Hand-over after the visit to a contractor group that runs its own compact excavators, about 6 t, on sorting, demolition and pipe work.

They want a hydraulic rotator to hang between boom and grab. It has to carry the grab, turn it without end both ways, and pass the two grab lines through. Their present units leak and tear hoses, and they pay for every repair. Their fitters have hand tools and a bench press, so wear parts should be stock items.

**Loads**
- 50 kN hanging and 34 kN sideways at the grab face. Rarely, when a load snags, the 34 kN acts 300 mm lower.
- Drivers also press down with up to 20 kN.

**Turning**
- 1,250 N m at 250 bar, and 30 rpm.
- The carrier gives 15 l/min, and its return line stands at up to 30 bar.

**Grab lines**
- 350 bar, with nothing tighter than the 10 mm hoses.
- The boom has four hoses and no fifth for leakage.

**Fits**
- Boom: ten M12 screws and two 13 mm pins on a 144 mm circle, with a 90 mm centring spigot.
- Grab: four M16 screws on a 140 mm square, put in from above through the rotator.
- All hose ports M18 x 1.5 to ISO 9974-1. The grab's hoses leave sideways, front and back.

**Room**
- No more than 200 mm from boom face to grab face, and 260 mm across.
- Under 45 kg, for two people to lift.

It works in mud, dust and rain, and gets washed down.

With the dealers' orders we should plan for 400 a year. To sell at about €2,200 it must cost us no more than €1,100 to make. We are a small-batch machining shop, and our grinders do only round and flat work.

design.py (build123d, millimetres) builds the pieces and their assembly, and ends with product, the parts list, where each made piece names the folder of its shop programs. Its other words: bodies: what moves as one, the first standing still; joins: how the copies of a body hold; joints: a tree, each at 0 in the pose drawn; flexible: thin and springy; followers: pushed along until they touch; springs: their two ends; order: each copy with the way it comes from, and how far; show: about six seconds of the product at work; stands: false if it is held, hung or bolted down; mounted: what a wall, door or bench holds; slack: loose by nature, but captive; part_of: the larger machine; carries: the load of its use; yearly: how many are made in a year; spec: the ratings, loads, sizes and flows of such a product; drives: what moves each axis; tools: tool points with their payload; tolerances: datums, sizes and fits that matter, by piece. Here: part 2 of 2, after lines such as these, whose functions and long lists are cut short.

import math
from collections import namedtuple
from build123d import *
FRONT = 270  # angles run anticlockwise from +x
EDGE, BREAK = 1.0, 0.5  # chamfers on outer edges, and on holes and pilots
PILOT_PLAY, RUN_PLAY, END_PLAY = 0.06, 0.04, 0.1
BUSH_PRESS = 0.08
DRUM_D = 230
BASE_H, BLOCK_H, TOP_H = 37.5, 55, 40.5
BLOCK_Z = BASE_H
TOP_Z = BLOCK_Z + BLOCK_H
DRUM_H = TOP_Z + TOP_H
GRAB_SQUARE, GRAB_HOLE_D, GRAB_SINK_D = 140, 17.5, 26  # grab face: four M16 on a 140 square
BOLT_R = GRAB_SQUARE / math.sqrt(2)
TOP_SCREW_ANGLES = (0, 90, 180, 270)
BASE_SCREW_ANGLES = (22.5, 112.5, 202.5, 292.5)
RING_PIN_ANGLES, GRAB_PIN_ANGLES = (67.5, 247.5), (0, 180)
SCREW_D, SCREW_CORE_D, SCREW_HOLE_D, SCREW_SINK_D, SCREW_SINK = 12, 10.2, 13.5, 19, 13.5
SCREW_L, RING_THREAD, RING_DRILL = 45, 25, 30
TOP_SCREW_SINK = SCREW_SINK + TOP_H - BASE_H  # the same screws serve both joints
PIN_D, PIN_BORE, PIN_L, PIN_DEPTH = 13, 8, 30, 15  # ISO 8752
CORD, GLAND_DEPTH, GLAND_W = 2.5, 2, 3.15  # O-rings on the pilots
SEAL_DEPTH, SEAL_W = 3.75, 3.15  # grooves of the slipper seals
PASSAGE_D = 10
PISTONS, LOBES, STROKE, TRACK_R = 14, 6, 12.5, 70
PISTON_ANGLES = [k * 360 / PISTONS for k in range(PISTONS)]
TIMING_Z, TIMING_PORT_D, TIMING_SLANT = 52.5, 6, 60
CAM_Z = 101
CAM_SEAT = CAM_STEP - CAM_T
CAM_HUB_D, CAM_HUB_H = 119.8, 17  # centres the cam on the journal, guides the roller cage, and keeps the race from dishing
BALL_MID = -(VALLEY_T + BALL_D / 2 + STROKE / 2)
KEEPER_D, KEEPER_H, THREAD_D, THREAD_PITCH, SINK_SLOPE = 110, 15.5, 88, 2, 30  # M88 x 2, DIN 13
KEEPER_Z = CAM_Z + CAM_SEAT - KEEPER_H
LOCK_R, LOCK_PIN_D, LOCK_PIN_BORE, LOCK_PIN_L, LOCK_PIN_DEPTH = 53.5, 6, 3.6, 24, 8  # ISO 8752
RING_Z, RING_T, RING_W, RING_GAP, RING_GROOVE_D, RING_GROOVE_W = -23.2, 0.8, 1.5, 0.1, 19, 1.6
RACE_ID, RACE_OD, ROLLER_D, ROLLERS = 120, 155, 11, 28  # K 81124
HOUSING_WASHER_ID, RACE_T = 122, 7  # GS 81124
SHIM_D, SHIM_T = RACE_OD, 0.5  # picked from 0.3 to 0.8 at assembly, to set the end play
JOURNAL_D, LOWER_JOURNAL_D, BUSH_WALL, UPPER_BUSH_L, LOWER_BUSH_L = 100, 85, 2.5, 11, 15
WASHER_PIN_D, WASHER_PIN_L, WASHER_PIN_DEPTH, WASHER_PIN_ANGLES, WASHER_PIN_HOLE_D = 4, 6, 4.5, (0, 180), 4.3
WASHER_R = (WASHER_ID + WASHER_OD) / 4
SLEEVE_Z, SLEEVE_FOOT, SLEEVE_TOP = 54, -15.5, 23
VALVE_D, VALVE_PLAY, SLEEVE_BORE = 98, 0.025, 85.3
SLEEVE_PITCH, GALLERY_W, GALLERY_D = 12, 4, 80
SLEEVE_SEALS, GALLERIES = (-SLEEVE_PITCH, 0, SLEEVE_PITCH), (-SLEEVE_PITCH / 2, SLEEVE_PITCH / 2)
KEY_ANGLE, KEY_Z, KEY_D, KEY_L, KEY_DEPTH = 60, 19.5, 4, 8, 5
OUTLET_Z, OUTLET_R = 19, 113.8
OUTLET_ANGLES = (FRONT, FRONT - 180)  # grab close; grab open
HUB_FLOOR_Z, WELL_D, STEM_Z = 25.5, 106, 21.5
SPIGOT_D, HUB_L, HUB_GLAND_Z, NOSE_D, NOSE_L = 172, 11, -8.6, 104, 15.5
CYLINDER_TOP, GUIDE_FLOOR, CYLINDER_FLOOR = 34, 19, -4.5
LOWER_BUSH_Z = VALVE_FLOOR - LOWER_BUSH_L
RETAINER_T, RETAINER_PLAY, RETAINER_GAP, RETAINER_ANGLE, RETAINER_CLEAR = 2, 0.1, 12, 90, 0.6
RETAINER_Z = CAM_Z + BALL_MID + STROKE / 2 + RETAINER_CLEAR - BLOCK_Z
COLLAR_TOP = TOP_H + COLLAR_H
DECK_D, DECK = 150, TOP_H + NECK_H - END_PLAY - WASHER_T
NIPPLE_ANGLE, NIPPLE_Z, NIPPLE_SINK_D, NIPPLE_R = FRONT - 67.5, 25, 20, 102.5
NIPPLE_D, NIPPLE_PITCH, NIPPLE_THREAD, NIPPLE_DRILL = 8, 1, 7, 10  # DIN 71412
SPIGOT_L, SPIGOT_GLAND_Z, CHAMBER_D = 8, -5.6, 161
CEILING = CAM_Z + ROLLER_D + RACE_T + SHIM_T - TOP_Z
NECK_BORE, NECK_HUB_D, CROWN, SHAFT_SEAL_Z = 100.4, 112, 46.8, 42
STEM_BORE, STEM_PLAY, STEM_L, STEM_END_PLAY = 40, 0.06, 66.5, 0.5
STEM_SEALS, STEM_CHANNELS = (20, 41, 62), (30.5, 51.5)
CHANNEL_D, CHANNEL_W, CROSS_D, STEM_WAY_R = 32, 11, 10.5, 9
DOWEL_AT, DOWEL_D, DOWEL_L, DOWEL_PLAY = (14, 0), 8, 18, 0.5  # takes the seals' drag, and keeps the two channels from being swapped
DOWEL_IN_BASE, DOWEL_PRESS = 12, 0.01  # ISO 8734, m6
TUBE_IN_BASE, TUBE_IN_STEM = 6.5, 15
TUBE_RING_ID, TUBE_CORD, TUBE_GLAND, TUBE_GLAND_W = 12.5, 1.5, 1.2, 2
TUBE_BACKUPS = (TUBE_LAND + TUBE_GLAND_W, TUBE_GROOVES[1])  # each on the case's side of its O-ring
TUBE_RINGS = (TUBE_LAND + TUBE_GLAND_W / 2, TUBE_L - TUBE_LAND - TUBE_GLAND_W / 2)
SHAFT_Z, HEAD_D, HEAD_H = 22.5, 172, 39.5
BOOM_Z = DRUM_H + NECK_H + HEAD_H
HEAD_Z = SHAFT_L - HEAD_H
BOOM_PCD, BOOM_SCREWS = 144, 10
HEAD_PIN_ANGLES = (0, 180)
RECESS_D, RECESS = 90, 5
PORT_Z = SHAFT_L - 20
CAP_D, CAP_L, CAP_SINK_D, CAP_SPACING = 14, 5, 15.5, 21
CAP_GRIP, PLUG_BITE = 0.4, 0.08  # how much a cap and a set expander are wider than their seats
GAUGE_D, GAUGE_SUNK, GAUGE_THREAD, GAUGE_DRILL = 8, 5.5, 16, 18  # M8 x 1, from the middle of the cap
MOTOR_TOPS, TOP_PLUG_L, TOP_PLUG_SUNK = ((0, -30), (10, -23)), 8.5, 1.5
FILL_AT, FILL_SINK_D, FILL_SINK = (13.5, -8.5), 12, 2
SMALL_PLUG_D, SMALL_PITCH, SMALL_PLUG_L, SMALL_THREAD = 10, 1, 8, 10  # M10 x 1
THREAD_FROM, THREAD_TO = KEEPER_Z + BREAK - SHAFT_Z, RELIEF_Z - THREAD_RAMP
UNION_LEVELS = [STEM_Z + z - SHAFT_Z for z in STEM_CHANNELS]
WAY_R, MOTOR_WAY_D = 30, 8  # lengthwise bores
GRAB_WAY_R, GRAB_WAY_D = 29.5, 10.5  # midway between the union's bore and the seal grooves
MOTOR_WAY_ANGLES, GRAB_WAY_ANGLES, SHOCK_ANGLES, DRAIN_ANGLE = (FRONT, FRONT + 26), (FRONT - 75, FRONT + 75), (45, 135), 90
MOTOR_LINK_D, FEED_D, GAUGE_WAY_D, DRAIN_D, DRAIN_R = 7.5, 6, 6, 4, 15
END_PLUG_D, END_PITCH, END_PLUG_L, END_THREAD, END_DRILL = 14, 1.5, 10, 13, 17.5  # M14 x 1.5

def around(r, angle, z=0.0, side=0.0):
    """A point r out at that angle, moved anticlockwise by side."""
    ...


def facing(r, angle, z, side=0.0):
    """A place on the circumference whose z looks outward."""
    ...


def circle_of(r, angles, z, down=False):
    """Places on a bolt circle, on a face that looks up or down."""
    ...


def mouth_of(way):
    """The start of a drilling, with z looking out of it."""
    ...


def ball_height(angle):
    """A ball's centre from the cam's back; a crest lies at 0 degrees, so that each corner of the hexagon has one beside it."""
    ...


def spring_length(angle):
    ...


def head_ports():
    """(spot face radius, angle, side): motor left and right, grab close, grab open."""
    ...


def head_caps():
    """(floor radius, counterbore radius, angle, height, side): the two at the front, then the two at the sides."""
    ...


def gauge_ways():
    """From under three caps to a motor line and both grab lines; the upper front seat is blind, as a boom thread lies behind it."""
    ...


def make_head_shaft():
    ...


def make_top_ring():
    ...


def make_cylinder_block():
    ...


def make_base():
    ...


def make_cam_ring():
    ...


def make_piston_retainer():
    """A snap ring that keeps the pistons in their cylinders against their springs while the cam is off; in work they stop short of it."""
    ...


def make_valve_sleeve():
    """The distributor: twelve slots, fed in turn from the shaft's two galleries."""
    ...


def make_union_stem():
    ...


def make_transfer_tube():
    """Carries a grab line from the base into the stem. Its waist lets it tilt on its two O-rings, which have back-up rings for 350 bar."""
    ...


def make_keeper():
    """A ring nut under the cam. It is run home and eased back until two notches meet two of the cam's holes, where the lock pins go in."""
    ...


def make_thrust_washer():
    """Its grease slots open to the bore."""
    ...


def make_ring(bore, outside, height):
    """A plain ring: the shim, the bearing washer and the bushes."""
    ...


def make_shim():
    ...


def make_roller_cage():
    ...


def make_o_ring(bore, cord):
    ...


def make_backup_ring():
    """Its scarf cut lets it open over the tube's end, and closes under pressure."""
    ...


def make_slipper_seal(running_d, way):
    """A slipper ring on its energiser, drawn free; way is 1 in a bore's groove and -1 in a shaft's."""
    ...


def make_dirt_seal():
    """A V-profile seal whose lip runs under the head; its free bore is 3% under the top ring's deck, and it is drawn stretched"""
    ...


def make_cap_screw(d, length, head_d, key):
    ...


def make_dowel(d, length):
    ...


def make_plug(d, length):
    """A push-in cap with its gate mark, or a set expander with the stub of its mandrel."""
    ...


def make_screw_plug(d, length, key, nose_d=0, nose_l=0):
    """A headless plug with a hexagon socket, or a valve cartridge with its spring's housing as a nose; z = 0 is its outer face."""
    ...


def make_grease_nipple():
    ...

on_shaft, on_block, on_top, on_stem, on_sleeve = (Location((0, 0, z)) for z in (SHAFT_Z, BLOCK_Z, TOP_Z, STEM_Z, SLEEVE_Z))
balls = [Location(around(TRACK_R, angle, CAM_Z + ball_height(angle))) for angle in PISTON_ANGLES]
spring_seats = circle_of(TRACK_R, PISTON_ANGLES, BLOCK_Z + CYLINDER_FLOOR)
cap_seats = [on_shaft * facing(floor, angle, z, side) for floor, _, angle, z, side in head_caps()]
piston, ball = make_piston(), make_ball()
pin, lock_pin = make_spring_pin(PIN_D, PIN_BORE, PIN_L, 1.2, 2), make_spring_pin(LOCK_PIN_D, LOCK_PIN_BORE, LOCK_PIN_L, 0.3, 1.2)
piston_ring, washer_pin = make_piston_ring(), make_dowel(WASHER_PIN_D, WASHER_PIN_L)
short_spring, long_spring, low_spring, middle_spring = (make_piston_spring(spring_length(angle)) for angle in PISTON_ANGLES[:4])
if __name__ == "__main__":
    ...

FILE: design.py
    screw, tube, tube_seats = make_cap_screw(SCREW_D, SCREW_L, 18, 10), make_transfer_tube(), circle_of(STEM_WAY_R, OUTLET_ANGLES, STEM_Z - TUBE_IN_BASE)
    cap, top_plug, gauge_plug = make_plug(CAP_D + CAP_GRIP, CAP_L), make_plug(MOTOR_WAY_D + PLUG_BITE, TOP_PLUG_L), make_screw_plug(GAUGE_D, SMALL_PLUG_L, 4)
    end_plug, valve = make_screw_plug(END_PLUG_D, END_PLUG_L, 7), make_screw_plug(SMALL_PLUG_D, SMALL_PLUG_L, 4)
    shock_valve, vent_valve = make_screw_plug(END_PLUG_D, END_PLUG_L, 6, 10, 18), make_screw_plug(SMALL_PLUG_D, SMALL_PLUG_L, 5, 8, 10)
    union_seal, sleeve_seal = make_slipper_seal(STEM_BORE, -1), make_slipper_seal(SLEEVE_BORE, -1)
    tube_ring, pilot_ring = make_o_ring(TUBE_RING_ID, TUBE_CORD), make_o_ring(SPIGOT_D - 2 * GLAND_DEPTH, CORD)
    backup_ring = make_backup_ring()
    assembly = Compound(children=[
        on_shaft * make_head_shaft(),  # Head shaft-1
        on_top * make_top_ring(),  # Top ring-1
        on_block * make_cylinder_block(),  # Cylinder block-1
        Location((0, 0, 0)) * make_base(),  # Base-1
        Location((0, 0, CAM_Z)) * make_cam_ring(),  # Cam ring-1
        Location((0, 0, KEEPER_Z)) * make_keeper(),  # Keeper-1
        *[place * lock_pin for place in circle_of(LOCK_R, (FRONT, FRONT - 180), CAM_Z + CAM_SEAT + LOCK_PIN_DEPTH, down=True)],  # Lock pin
        on_sleeve * make_valve_sleeve(),  # Valve sleeve-1
        *[Location((0, 0, SLEEVE_Z + z)) * sleeve_seal for z in SLEEVE_SEALS],  # Sleeve seal
        on_sleeve * facing((LOWER_JOURNAL_D - RUN_PLAY) / 2 - KEY_DEPTH, KEY_ANGLE, KEY_Z) * make_dowel(KEY_D, KEY_L),  # Sleeve pin-1
        on_stem * make_union_stem(),  # Union stem-1
        *[place * tube for place in tube_seats],  # Transfer tube
        *[place * piston for place in balls],  # Piston
        *[place * Location((0, 0, RING_Z - RING_W / 2)) * piston_ring for place in balls],  # Piston ring
        *[place * ball for place in balls],  # Ball
        Location((0, 0, BLOCK_Z + RETAINER_Z), (0, 0, RETAINER_ANGLE)) * make_piston_retainer(),  # Piston retainer-1
        *[spring_seats[k] * long_spring for k in (1, 6, 8, 13)],  # Piston spring extended
        *[spring_seats[k] * middle_spring for k in (3, 4, 10, 11)],  # Piston spring midway
        *[spring_seats[k] * low_spring for k in (2, 5, 9, 12)],  # Piston spring low
        *[spring_seats[k] * short_spring for k in (0, 7)],  # Piston spring compressed
        Location((0, 0, CAM_Z)) * make_roller_cage(),  # Roller thrust bearing-1
        Location((0, 0, CAM_Z + ROLLER_D)) * make_ring(HOUSING_WASHER_ID, RACE_OD, RACE_T),  # Bearing washer-1
        Location((0, 0, TOP_Z + CEILING - SHIM_T)) * make_shim(),  # Shim-1
        Location((0, 0, TOP_Z + DECK)) * make_thrust_washer(),  # Thrust washer-1
        *[place * washer_pin for place in circle_of(WASHER_R, WASHER_PIN_ANGLES, TOP_Z + DECK - WASHER_PIN_DEPTH)],  # Washer pin
        Location((0, 0, TOP_Z + CEILING)) * make_ring(JOURNAL_D, JOURNAL_D + 2 * BUSH_WALL + BUSH_PRESS, UPPER_BUSH_L),  # Upper bush-1
        Location((0, 0, BLOCK_Z + LOWER_BUSH_Z)) * make_ring(LOWER_JOURNAL_D, LOWER_JOURNAL_D + 2 * BUSH_WALL + BUSH_PRESS, LOWER_BUSH_L),  # Lower bush-1
        Location((0, 0, TOP_Z + SHAFT_SEAL_Z + SEAL_W / 2)) * make_slipper_seal(JOURNAL_D, 1),  # Shaft seal-1
        Location((0, 0, TOP_Z + COLLAR_TOP)) * make_dirt_seal(),  # Dirt seal-1
        *[Location((0, 0, STEM_Z + z)) * union_seal for z in STEM_SEALS],  # Union seal
        *[Location((0, 0, z + GLAND_W / 2)) * pilot_ring for z in (TOP_Z + SPIGOT_GLAND_Z, BLOCK_Z + HUB_GLAND_Z)],  # Housing O-ring
        *[place * Location((0, 0, z)) * tube_ring for place in tube_seats for z in TUBE_RINGS],  # Tube O-ring
        *[place * Location((0, 0, z)) * backup_ring for place in tube_seats for z in TUBE_BACKUPS],  # Back-up ring
        *[place * screw for place in circle_of(BOLT_R, TOP_SCREW_ANGLES, DRUM_H - TOP_SCREW_SINK)],  # Housing screw, thread lock
        *[place * screw for place in circle_of(BOLT_R, BASE_SCREW_ANGLES, SCREW_SINK, down=True)],  # Housing screw, thread lock
        Location((*DOWEL_AT, STEM_Z - DOWEL_IN_BASE)) * make_dowel(DOWEL_D + DOWEL_PRESS, DOWEL_L),  # Stem dowel-1
        *[place * pin for place in circle_of(BOOM_PCD / 2, HEAD_PIN_ANGLES, BOOM_Z - PIN_DEPTH)],  # Spring pin
        *[place * pin for z in (TOP_Z, BLOCK_Z) for place in circle_of(BOLT_R, RING_PIN_ANGLES, z - PIN_L / 2)],  # Spring pin
        *[place * cap for place in cap_seats[:2]],  # Front cap
        *[place * cap for place in cap_seats[2:]],  # Side cap
        *[on_shaft * mouth_of(way) * Location((0, 0, -GAUGE_SUNK)) * gauge_plug for way in gauge_ways()],  # Gauge plug
        *[Location((x, y, BOOM_Z - RECESS - TOP_PLUG_SUNK - TOP_PLUG_L)) * top_plug for x, y in MOTOR_TOPS],  # Top plug
        Location((*FILL_AT, BOOM_Z - RECESS - FILL_SINK)) * vent_valve,  # Case relief valve-1
        *[place * end_plug for place in circle_of(GRAB_WAY_R, GRAB_WAY_ANGLES, SHAFT_Z + BREAK, down=True)],  # End plug
        *[place * valve for place in circle_of(WAY_R, MOTOR_WAY_ANGLES, SHAFT_Z + BREAK, down=True)],  # Check valve
        *[place * shock_valve for place in circle_of(WAY_R, SHOCK_ANGLES, SHAFT_Z + BREAK, down=True)],  # Shock valve
        on_top * facing(NIPPLE_R, NIPPLE_ANGLE, NIPPLE_Z) * make_grease_nipple(),  # Grease nipple-1
    ])


def copies(name, *numbers):
    return [f"{name}-{n}" for n in numbers]


def xyz(point, lift=0.0):
    return [round(point.X, 3), round(point.Y, 3), round(point.Z + lift, 3)]


def male(d, pitch, length):
    return [{"male": True, "d": d, "pitch": pitch, "from": [0, 0, 0], "to": [0, 0, -length]}]


def held(d, z, size, **more):
    """A diameter on a piece's axis that is held closer than its process would."""
    return {"at": [0, 0, z], "d": d, "size": [-size, size] if isinstance(size, float) else size, **more}


def put(names, way=None, travel=40):
    return {"put": names, "from": way, "travel": travel} if way else {"put": names}


UP, DOWN = [0, 0, 1], [0, 0, -1]
BLACK = "#161719 paint"
EACH = range(1, PISTONS + 1)
SPRING_STATES = 2 * ["compressed", "extended", "low", "midway", "midway", "low", "extended"]
SPRINGS = [f"Piston spring {state}-{SPRING_STATES[:n].count(state)}" for n, state in zip(EACH, SPRING_STATES)]
HEAD_CAPS = copies("Front cap", 1, 2) + copies("Side cap", 1, 2)
HOUSING_SCREWS = copies("Housing screw, thread lock", *range(1, 9))

product = {
    "name": "Hydraulic grab rotator, 50 kN",
    "yearly": 400,
    "pieces": {
        "Head shaft": {"folder": "head_shaft", "material": "alloy steel 30CrNiMo8", "finish": BLACK,
                       "threads": [{"male": True, "d": THREAD_D, "pitch": THREAD_PITCH, "from": [0, 0, round(THREAD_FROM, 1)], "to": [0, 0, round(THREAD_TO, 1)]}]},
        "Top ring": {"folder": "top_ring", "material": "alloy steel 42CrMo4", "finish": BLACK},
        "Cylinder block": {"folder": "cylinder_block", "material": "ductile iron", "finish": BLACK},
        "Base": {"folder": "base", "material": "ductile iron", "finish": BLACK},
        "Cam ring": {"folder": "cam_ring", "material": "case-hardening steel 16MnCr5", "finish": "steel"},
        "Keeper": {"folder": "keeper", "material": "alloy steel 42CrMo4", "finish": "steel",
                   "threads": [{"male": False, "d": THREAD_D, "pitch": THREAD_PITCH, "from": [0, 0, 0], "to": [0, 0, KEEPER_H]}]},
        "Valve sleeve": {"folder": "valve_sleeve", "material": "case-hardening steel 16MnCr5", "finish": "steel"},
        "Union stem": {"folder": "union_stem", "material": "phosphor bronze", "finish": "bronze"},
        "Transfer tube": {"folder": "transfer_tube", "material": "alloy steel 42CrMo4", "finish": "steel"},
        "Piston": {"folder": "piston", "material": "alloy steel 42CrMo4", "finish": "blackened steel"},
        "Piston retainer": {"folder": "piston_retainer", "material": "spring steel", "finish": "steel"},
        "Piston spring extended": {"folder": "spring_extended", "material": "spring steel", "finish": "steel"},
        "Piston spring midway": {"folder": "spring_midway", "material": "spring steel", "finish": "steel"},
        "Piston spring low": {"folder": "spring_low", "material": "spring steel", "finish": "steel"},
        "Piston spring compressed": {"folder": "spring_compressed", "material": "spring steel", "finish": "steel"},
        "Shim": {"folder": "shim", "material": "spring steel", "finish": "steel"},
        "Thrust washer": {"folder": "thrust_washer", "material": "phosphor bronze", "finish": "bronze"},
        "Ball": {"bought": "BALL 22"},
        "Piston ring": {"bought": "steel piston ring 21 x 19.4 x 1.5, light tension, 400 bar", "material": "spring steel", "finish": "steel", "grams": 0.6, "flexible": True},
        "Roller thrust bearing": {"bought": "cylindrical roller thrust bearing, roller and cage assembly K 81124", "material": "bearing steel 100Cr6", "finish": "steel", "grams": 330},
        "Bearing washer": {"bought": "thrust bearing housing washer GS 81124, hardened and ground", "material": "bearing steel 100Cr6", "finish": "steel", "grams": 390},
        "Upper bush": {"bought": "steel-backed composite plain bearing bush 100 x 105, cut to 11 long", "material": "phosphor bronze", "finish": "bronze", "grams": 66},
        "Lower bush": {"bought": "steel-backed composite plain bearing bush 85 x 90, cut to 15 long", "material": "phosphor bronze", "finish": "bronze", "grams": 77},

        "Shaft seal": {"bought": "rotary shaft seal 100 x 107.5 x 3.2, polyurethane with NBR energiser", "material": "TPU", "finish": "#2a7f8f plastic", "grams": 4},
        "Sleeve seal": {"bought": "piston seal 85 x 77.5 x 3.2, polyurethane with NBR energiser, 400 bar", "material": "TPU", "finish": "#2a7f8f plastic", "grams": 3.4},
        "Union seal": {"bought": "rotary seal 40 x 32.5 x 3.2, polyurethane with NBR energiser, 400 bar", "material": "TPU", "finish": "#2a7f8f plastic", "grams": 1.5},
        "Dirt seal": {"bought": "axial lip seal, V profile, cut to size for 150 x 160 x 5.5, CR", "material": "rubber CR", "finish": "black rubber", "grams": 14},
        "Housing O-ring": {"bought": "ORING 168x2.5", "material": "rubber NBR"},
        "Tube O-ring": {"bought": "ORING 12.5x1.5", "material": "rubber NBR"},  # 90 Shore A
        "Back-up ring": {"bought": "back-up ring 12.6 x 15 x 1, filled PTFE, scarf cut, 400 bar", "material": "PTFE", "finish": "white plastic", "grams": 0.1, "flexible": True},
        "Housing screw, thread lock": {"bought": "ISO4762 M12x45", "finish": "blackened steel"},  # 12.9, 120 N m
        "Stem dowel": {"bought": "hardened dowel pin ISO 8734 8 m6 x 18", "material": "bearing steel 100Cr6", "finish": "steel", "grams": 7},
        "Sleeve pin": {"bought": "ISO2338 4x8"},
        "Spring pin": {"bought": "slotted spring pin ISO 8752 13 x 30", "material": "spring steel", "finish": "blackened steel", "grams": 18},
        "Lock pin": {"bought": "slotted spring pin ISO 8752 6 x 24", "material": "spring steel", "finish": "blackened steel", "grams": 3.2},
        "Washer pin": {"bought": "ISO2338 4x6"},
        "Front cap": {"bought": "push-in blanking cap for a 14 hole, grey", "material": "TPE", "finish": "#5d6366 plastic", "grams": 0.8},
        "Side cap": {"bought": "push-in blanking cap for a 14 hole, black", "material": "TPE", "finish": "#1d1e20 plastic", "grams": 0.8},
        "Top plug": {"bought": "pull-type expander sealing plug 8 x 8.5, 500 bar, zinc plated", "material": "steel", "finish": "zinc steel", "grams": 3},
        "Gauge plug": {"bought": "screw plug DIN 906 M8x1, coated with thread sealant", "material": "steel", "finish": "zinc steel", "grams": 2.5, "threads": male(GAUGE_D, SMALL_PITCH, SMALL_PLUG_L)},
        "End plug": {"bought": "screw plug DIN 906 M14x1.5, coated with thread sealant", "material": "steel", "finish": "zinc steel", "grams": 10, "threads": male(END_PLUG_D, END_PITCH, END_PLUG_L)},
        # A shock valve opens each motor line into the case, and the check valves let the case's oil into the line that has the lower pressure
        "Shock valve": {"bought": "screw-in pressure relief valve M14x1.5, opens at 270 bar, 15 l/min at 300 bar, coated with thread sealant", "material": "steel", "finish": "steel", "grams": 16, "threads": male(END_PLUG_D, END_PITCH, END_PLUG_L)},
        "Check valve": {"bought": "screw-in check valve M10x1, 500 bar, opens at 0.2 bar, coated with thread sealant", "material": "steel", "finish": "steel", "grams": 4, "threads": male(SMALL_PLUG_D, SMALL_PITCH, SMALL_PLUG_L)},
        # The case is filled under vacuum through this valve's seat. With both motor lines shut it lets seepage from the union, or oil that warms up, out into the recess
        "Case relief valve": {"bought": "screw-in pressure relief valve M10x1, soft seat, opens at 50 bar, coated with thread sealant", "material": "steel", "finish": "blackened steel", "grams": 6, "threads": male(SMALL_PLUG_D, SMALL_PITCH, SMALL_PLUG_L)},
        "Grease nipple": {"bought": "grease nipple DIN 71412 A M8x1", "material": "steel", "finish": "zinc steel", "grams": 4, "threads": male(NIPPLE_D, NIPPLE_PITCH, 5.5)},
    },
    "bodies": {
        "stator": ["Head shaft-1"],
        "drum": ["Top ring-1", "Cylinder block-1", "Base-1", "Union stem-1", "Bearing washer-1", "Shim-1", "Thrust washer-1",
                 "Upper bush-1", "Lower bush-1", "Shaft seal-1", "Dirt seal-1", *copies("Housing O-ring", 1, 2), "Grease nipple-1", *SPRINGS,
                 *copies("Union seal", 1, 2, 3), *copies("Transfer tube", 1, 2), *copies("Tube O-ring", 1, 2, 3, 4), *HOUSING_SCREWS, "Stem dowel-1",
                 *copies("Spring pin", 3, 4, 5, 6), *copies("Washer pin", 1, 2), *copies("Back-up ring", 1, 2, 3, 4), "Piston retainer-1"],
        "roller cage": ["Roller thrust bearing-1"],
        **{f"piston {n}": [f"Piston-{n}", f"Piston ring-{n}", f"Ball-{n}"] for n in EACH},
    },
    "joins": [
        *[[name, "Cam ring-1", "press"] for name in copies("Lock pin", 1, 2)],
        ["Sleeve pin-1", "Head shaft-1", "press"],
        ["Lower bush-1", "Cylinder block-1", "press"],
        ["Piston retainer-1", "Cylinder block-1", "snap"],
        ["Stem dowel-1", "Base-1", "press"],
        *[[name, "Top ring-1", "press"] for name in ("Upper bush-1", *copies("Washer pin", 1, 2))],
        *[[name, "Head shaft-1", "press"] for name in HEAD_CAPS],
        # The dirt seal is stretched on, and the top plugs are expanded in their bores by their mandrels
        ["Dirt seal-1", "Top ring-1", "press"],
        *[[name, "Head shaft-1", "press"] for name in copies("Top plug", 1, 2)],
        # The spring pins are 13.5 when free, and those between the rings grip both rings
        *[[name, "Head shaft-1", "press"] for name in copies("Spring pin", 1, 2)],
        *[[name, "Cylinder block-1", "press"] for name in copies("Spring pin", 3, 4, 5, 6)],
    ],
    "joints": [
        {"name": "rotation", "type": "hinge", "on": "stator", "moves": "drum", "at": [0, 0, TIMING_Z], "axis": UP},
        {"name": "rollers", "type": "hinge", "on": "drum", "moves": "roller cage", "at": [0, 0, CAM_Z + ROLLER_D / 2], "axis": UP, "slack": True},
        *[{"name": f"stroke {n}", "type": "slide", "on": "drum", "moves": f"piston {n}", "at": xyz(around(TRACK_R, angle, TIMING_Z)), "axis": UP,
           "range": [round(BALL_MID + s * STROKE / 2 - ball_height(angle), 3) for s in (-1, 1)]} for n, angle in zip(EACH, PISTON_ANGLES)],
    ],
    "followers": [{"joint": f"stroke {n}", "between": [f"Ball-{n}", "Cam ring-1"], "toward": 1} for n in EACH],
    "springs": [{"copy": name, "from": ["drum", xyz(around(TRACK_R, angle, BLOCK_Z + CYLINDER_FLOOR))],
                 "to": [f"piston {n}", xyz(around(TRACK_R, angle, BLOCK_Z + CYLINDER_FLOOR), spring_length(angle))]} for n, name, angle in zip(EACH, SPRINGS, PISTON_ANGLES)],
    # There is no brake: oil shut in by the carrier's valve holds the drum, with creep, and the shock valves let it give way above 270 bar.
    # The case stands at the return line's pressure, 30 bar at most in work, and never over the 50 bar of its relief valve.
    "drives": [{"joint": "rotation", "by": ["Cam ring-1", "Cylinder block-1"], "rated": 1250, "peak": 1250, "speed": 180, "brake": False}],
    "tools": [{"on": "Base-1", "at": [0, 0, 0], "payload_kg": 5000}],
    "carries": [{"on": ["Base-1"], "newtons": 50000}],
    "stands": False,
    "mounted": ["Head shaft-1"],
    "part_of": "excavator",
    "order": [
        put(["Head shaft-1"]),
        put(copies("Top plug", 1, 2) + ["Case relief valve-1"], UP, 30),
        put(copies("End plug", 1, 2) + copies("Check valve", 1, 2) + copies("Shock valve", 1, 2), DOWN, 35),
        *[put([f"Gauge plug-{k + 1}"], xyz((way.start - way.end).normalized()), 25) for k, way in enumerate(gauge_ways())],
        *[put([name], xyz(around(1, angle)), 15) for name, (_, _, angle, _, _) in zip(HEAD_CAPS, head_caps())],
        {"group": "cover", "steps": [
            put(["Top ring-1"]), put(["Shaft seal-1"], UP, 15), put(["Upper bush-1"], DOWN, 45), put(["Housing O-ring-1"], DOWN, 15),
            put(["Grease nipple-1"], xyz(around(1, NIPPLE_ANGLE)), 25), put(copies("Washer pin", 1, 2), UP, 10), put(["Thrust washer-1"], UP, 10), put(["Dirt seal-1"], UP, 10)]},
        put(["@cover"], DOWN, 120),
        *[put([name], DOWN, 100) for name in ("Shim-1", "Bearing washer-1", "Roller thrust bearing-1", "Cam ring-1")],
        put(["Keeper-1"], DOWN, 80),
        put(copies("Lock pin", 1, 2), DOWN, 80),
        put(["Sleeve pin-1"], xyz(around(1, KEY_ANGLE)), 12),
        put(copies("Sleeve seal", 1, 2, 3), DOWN, 50),
        put(["Valve sleeve-1"], DOWN, 60),
        *[{"group": f"piston {n}", "steps": [put([f"Piston-{n}"]), put([f"Piston ring-{n}"], DOWN, 25), put([f"Ball-{n}"], UP, 15)]} for n in EACH],
        {"group": "motor", "steps": [
            put(["Cylinder block-1"]), put(["Lower bush-1"], UP, 75), put(["Housing O-ring-2"], DOWN, 15),
            put(copies("Spring pin", 3, 4), UP, 20), put(copies("Spring pin", 5, 6), DOWN, 30),
            put(SPRINGS, UP, 65), *[put([f"@piston {n}"], UP, 65) for n in EACH], put(["Piston retainer-1"], UP, 25)]},
        put(["@motor"], DOWN, 85),
        put(HOUSING_SCREWS[:4], UP, 110),
        {"group": "stem", "steps": [put(["Union stem-1"]), put(copies("Union seal", 1, 2, 3), UP, 55)]},
        *[{"group": f"tube {n}", "steps": [put([f"Transfer tube-{n}"]), *[
            put([f"{ring}-{k}"], way, 10) for ring in ("Back-up ring", "Tube O-ring") for k, way in ((2 * n - 1, DOWN), (2 * n, UP))]]} for n in (1, 2)],
        {"group": "union", "steps": [
            put(["Base-1"]), put(["Stem dowel-1"], UP, 30), *[put([f"@tube {n}"], UP, 30) for n in (1, 2)], put(["@stem"], UP, 25)]},
        put(["@union"], DOWN, 75),
        put(HOUSING_SCREWS[4:], DOWN, 60),
        put(copies("Spring pin", 1, 2), UP, 20),
    ],
    "show": [
        {"move": {"rotation": angle, "rollers": -angle / 2}, "seconds": seconds} for angle, seconds in ((360, 3), (90, 2.3), (0, 1))
    ],
    # The valve sleeve seals by 0.015 to 0.035 of play. Sleeve and stem float by 0.17 and 0.25 a side, more than the 0.15 that bushes and pilots allow
    "tolerances": {
        "Head shaft": {"features": [held(LOWER_JOURNAL_D - RUN_PLAY, LOWER_BUSH_L / 2, 0.01, ra=0.2), held(JOURNAL_D - RUN_PLAY, HEAD_Z - UPPER_BUSH_L, 0.01, ra=0.2),
                                    held(STEM_BORE, UNION_LEVELS[0] - CHANNEL_W, "H7", ra=0.2)]},
        "Valve sleeve": {"features": [held(VALVE_D - VALVE_PLAY, SLEEVE_PITCH, 0.005, ra=0.2)]},
        "Cam ring": {"features": [held(JOURNAL_D, CAM_HUB_H / 2, "H6")]},
        "Cylinder block": {"features": [held(VALVE_D, GUIDE_FLOOR + TIMING_PORT_D, 0.005, ra=0.2), held(LOWER_JOURNAL_D + 2 * BUSH_WALL, LOWER_BUSH_Z / 2, "H7"),
                                        held(SPIGOT_D, BLOCK_H - SPIGOT_L / 2, 0.015), held(SPIGOT_D - PILOT_PLAY, -2 * EDGE, 0.015)]},
        "Top ring": {"features": [held(SPIGOT_D - PILOT_PLAY, -EDGE, 0.015), held(JOURNAL_D + 2 * BUSH_WALL, CEILING + UPPER_BUSH_L / 2, "H7")]},
        "Base": {"features": [held(SPIGOT_D, BASE_H - HUB_L / 2, 0.015)]},
        "Union stem": {"features": [held(STEM_BORE - STEM_PLAY, TUBE_IN_STEM / 2, 0.01)]},
    },
    "spec": {
        "size": [DRUM_D, DRUM_D, BOOM_Z + PIN_L - PIN_DEPTH],
        "grams": 42400,
        "mates": [["Head shaft-1", "M18x1.5"], ["Head shaft-1", f"PCD {BOOM_PCD}"], ["Base-1", "M18x1.5"], ["Base-1", f"holes {GRAB_SQUARE}"]],
        "loads": [{"joint": "rotation", "newton_metres": 1250}, *[{"on": "Base-1", "newtons": 34000, "way": [1, 0, 0], "at": [0, 0, z]} for z in (0, -300)]],
        "flows": [
            *[{"of": "hydraulic oil", "bar": 350, "in": xyz(around(r - EDGE, angle, PORT_Z, side), SHAFT_Z), "out": xyz(around(OUTLET_R - EDGE, outlet, OUTLET_Z)), "bore": PASSAGE_D}
              for (r, angle, side), outlet in zip(head_ports()[2:], OUTLET_ANGLES)],
            *[{"of": "hydraulic oil", "bar": 250, "in": xyz(around(r - EDGE, angle, PORT_Z, side), SHAFT_Z), "out": xyz(around(TRACK_R, PISTON_ANGLES[k], BLOCK_Z + CYLINDER_FLOOR + TIMING_PORT_D)), "bore": FEED_D}
              for (r, angle, side), k in zip(head_ports()[:2], (3, 4))],
        ],
    },
}
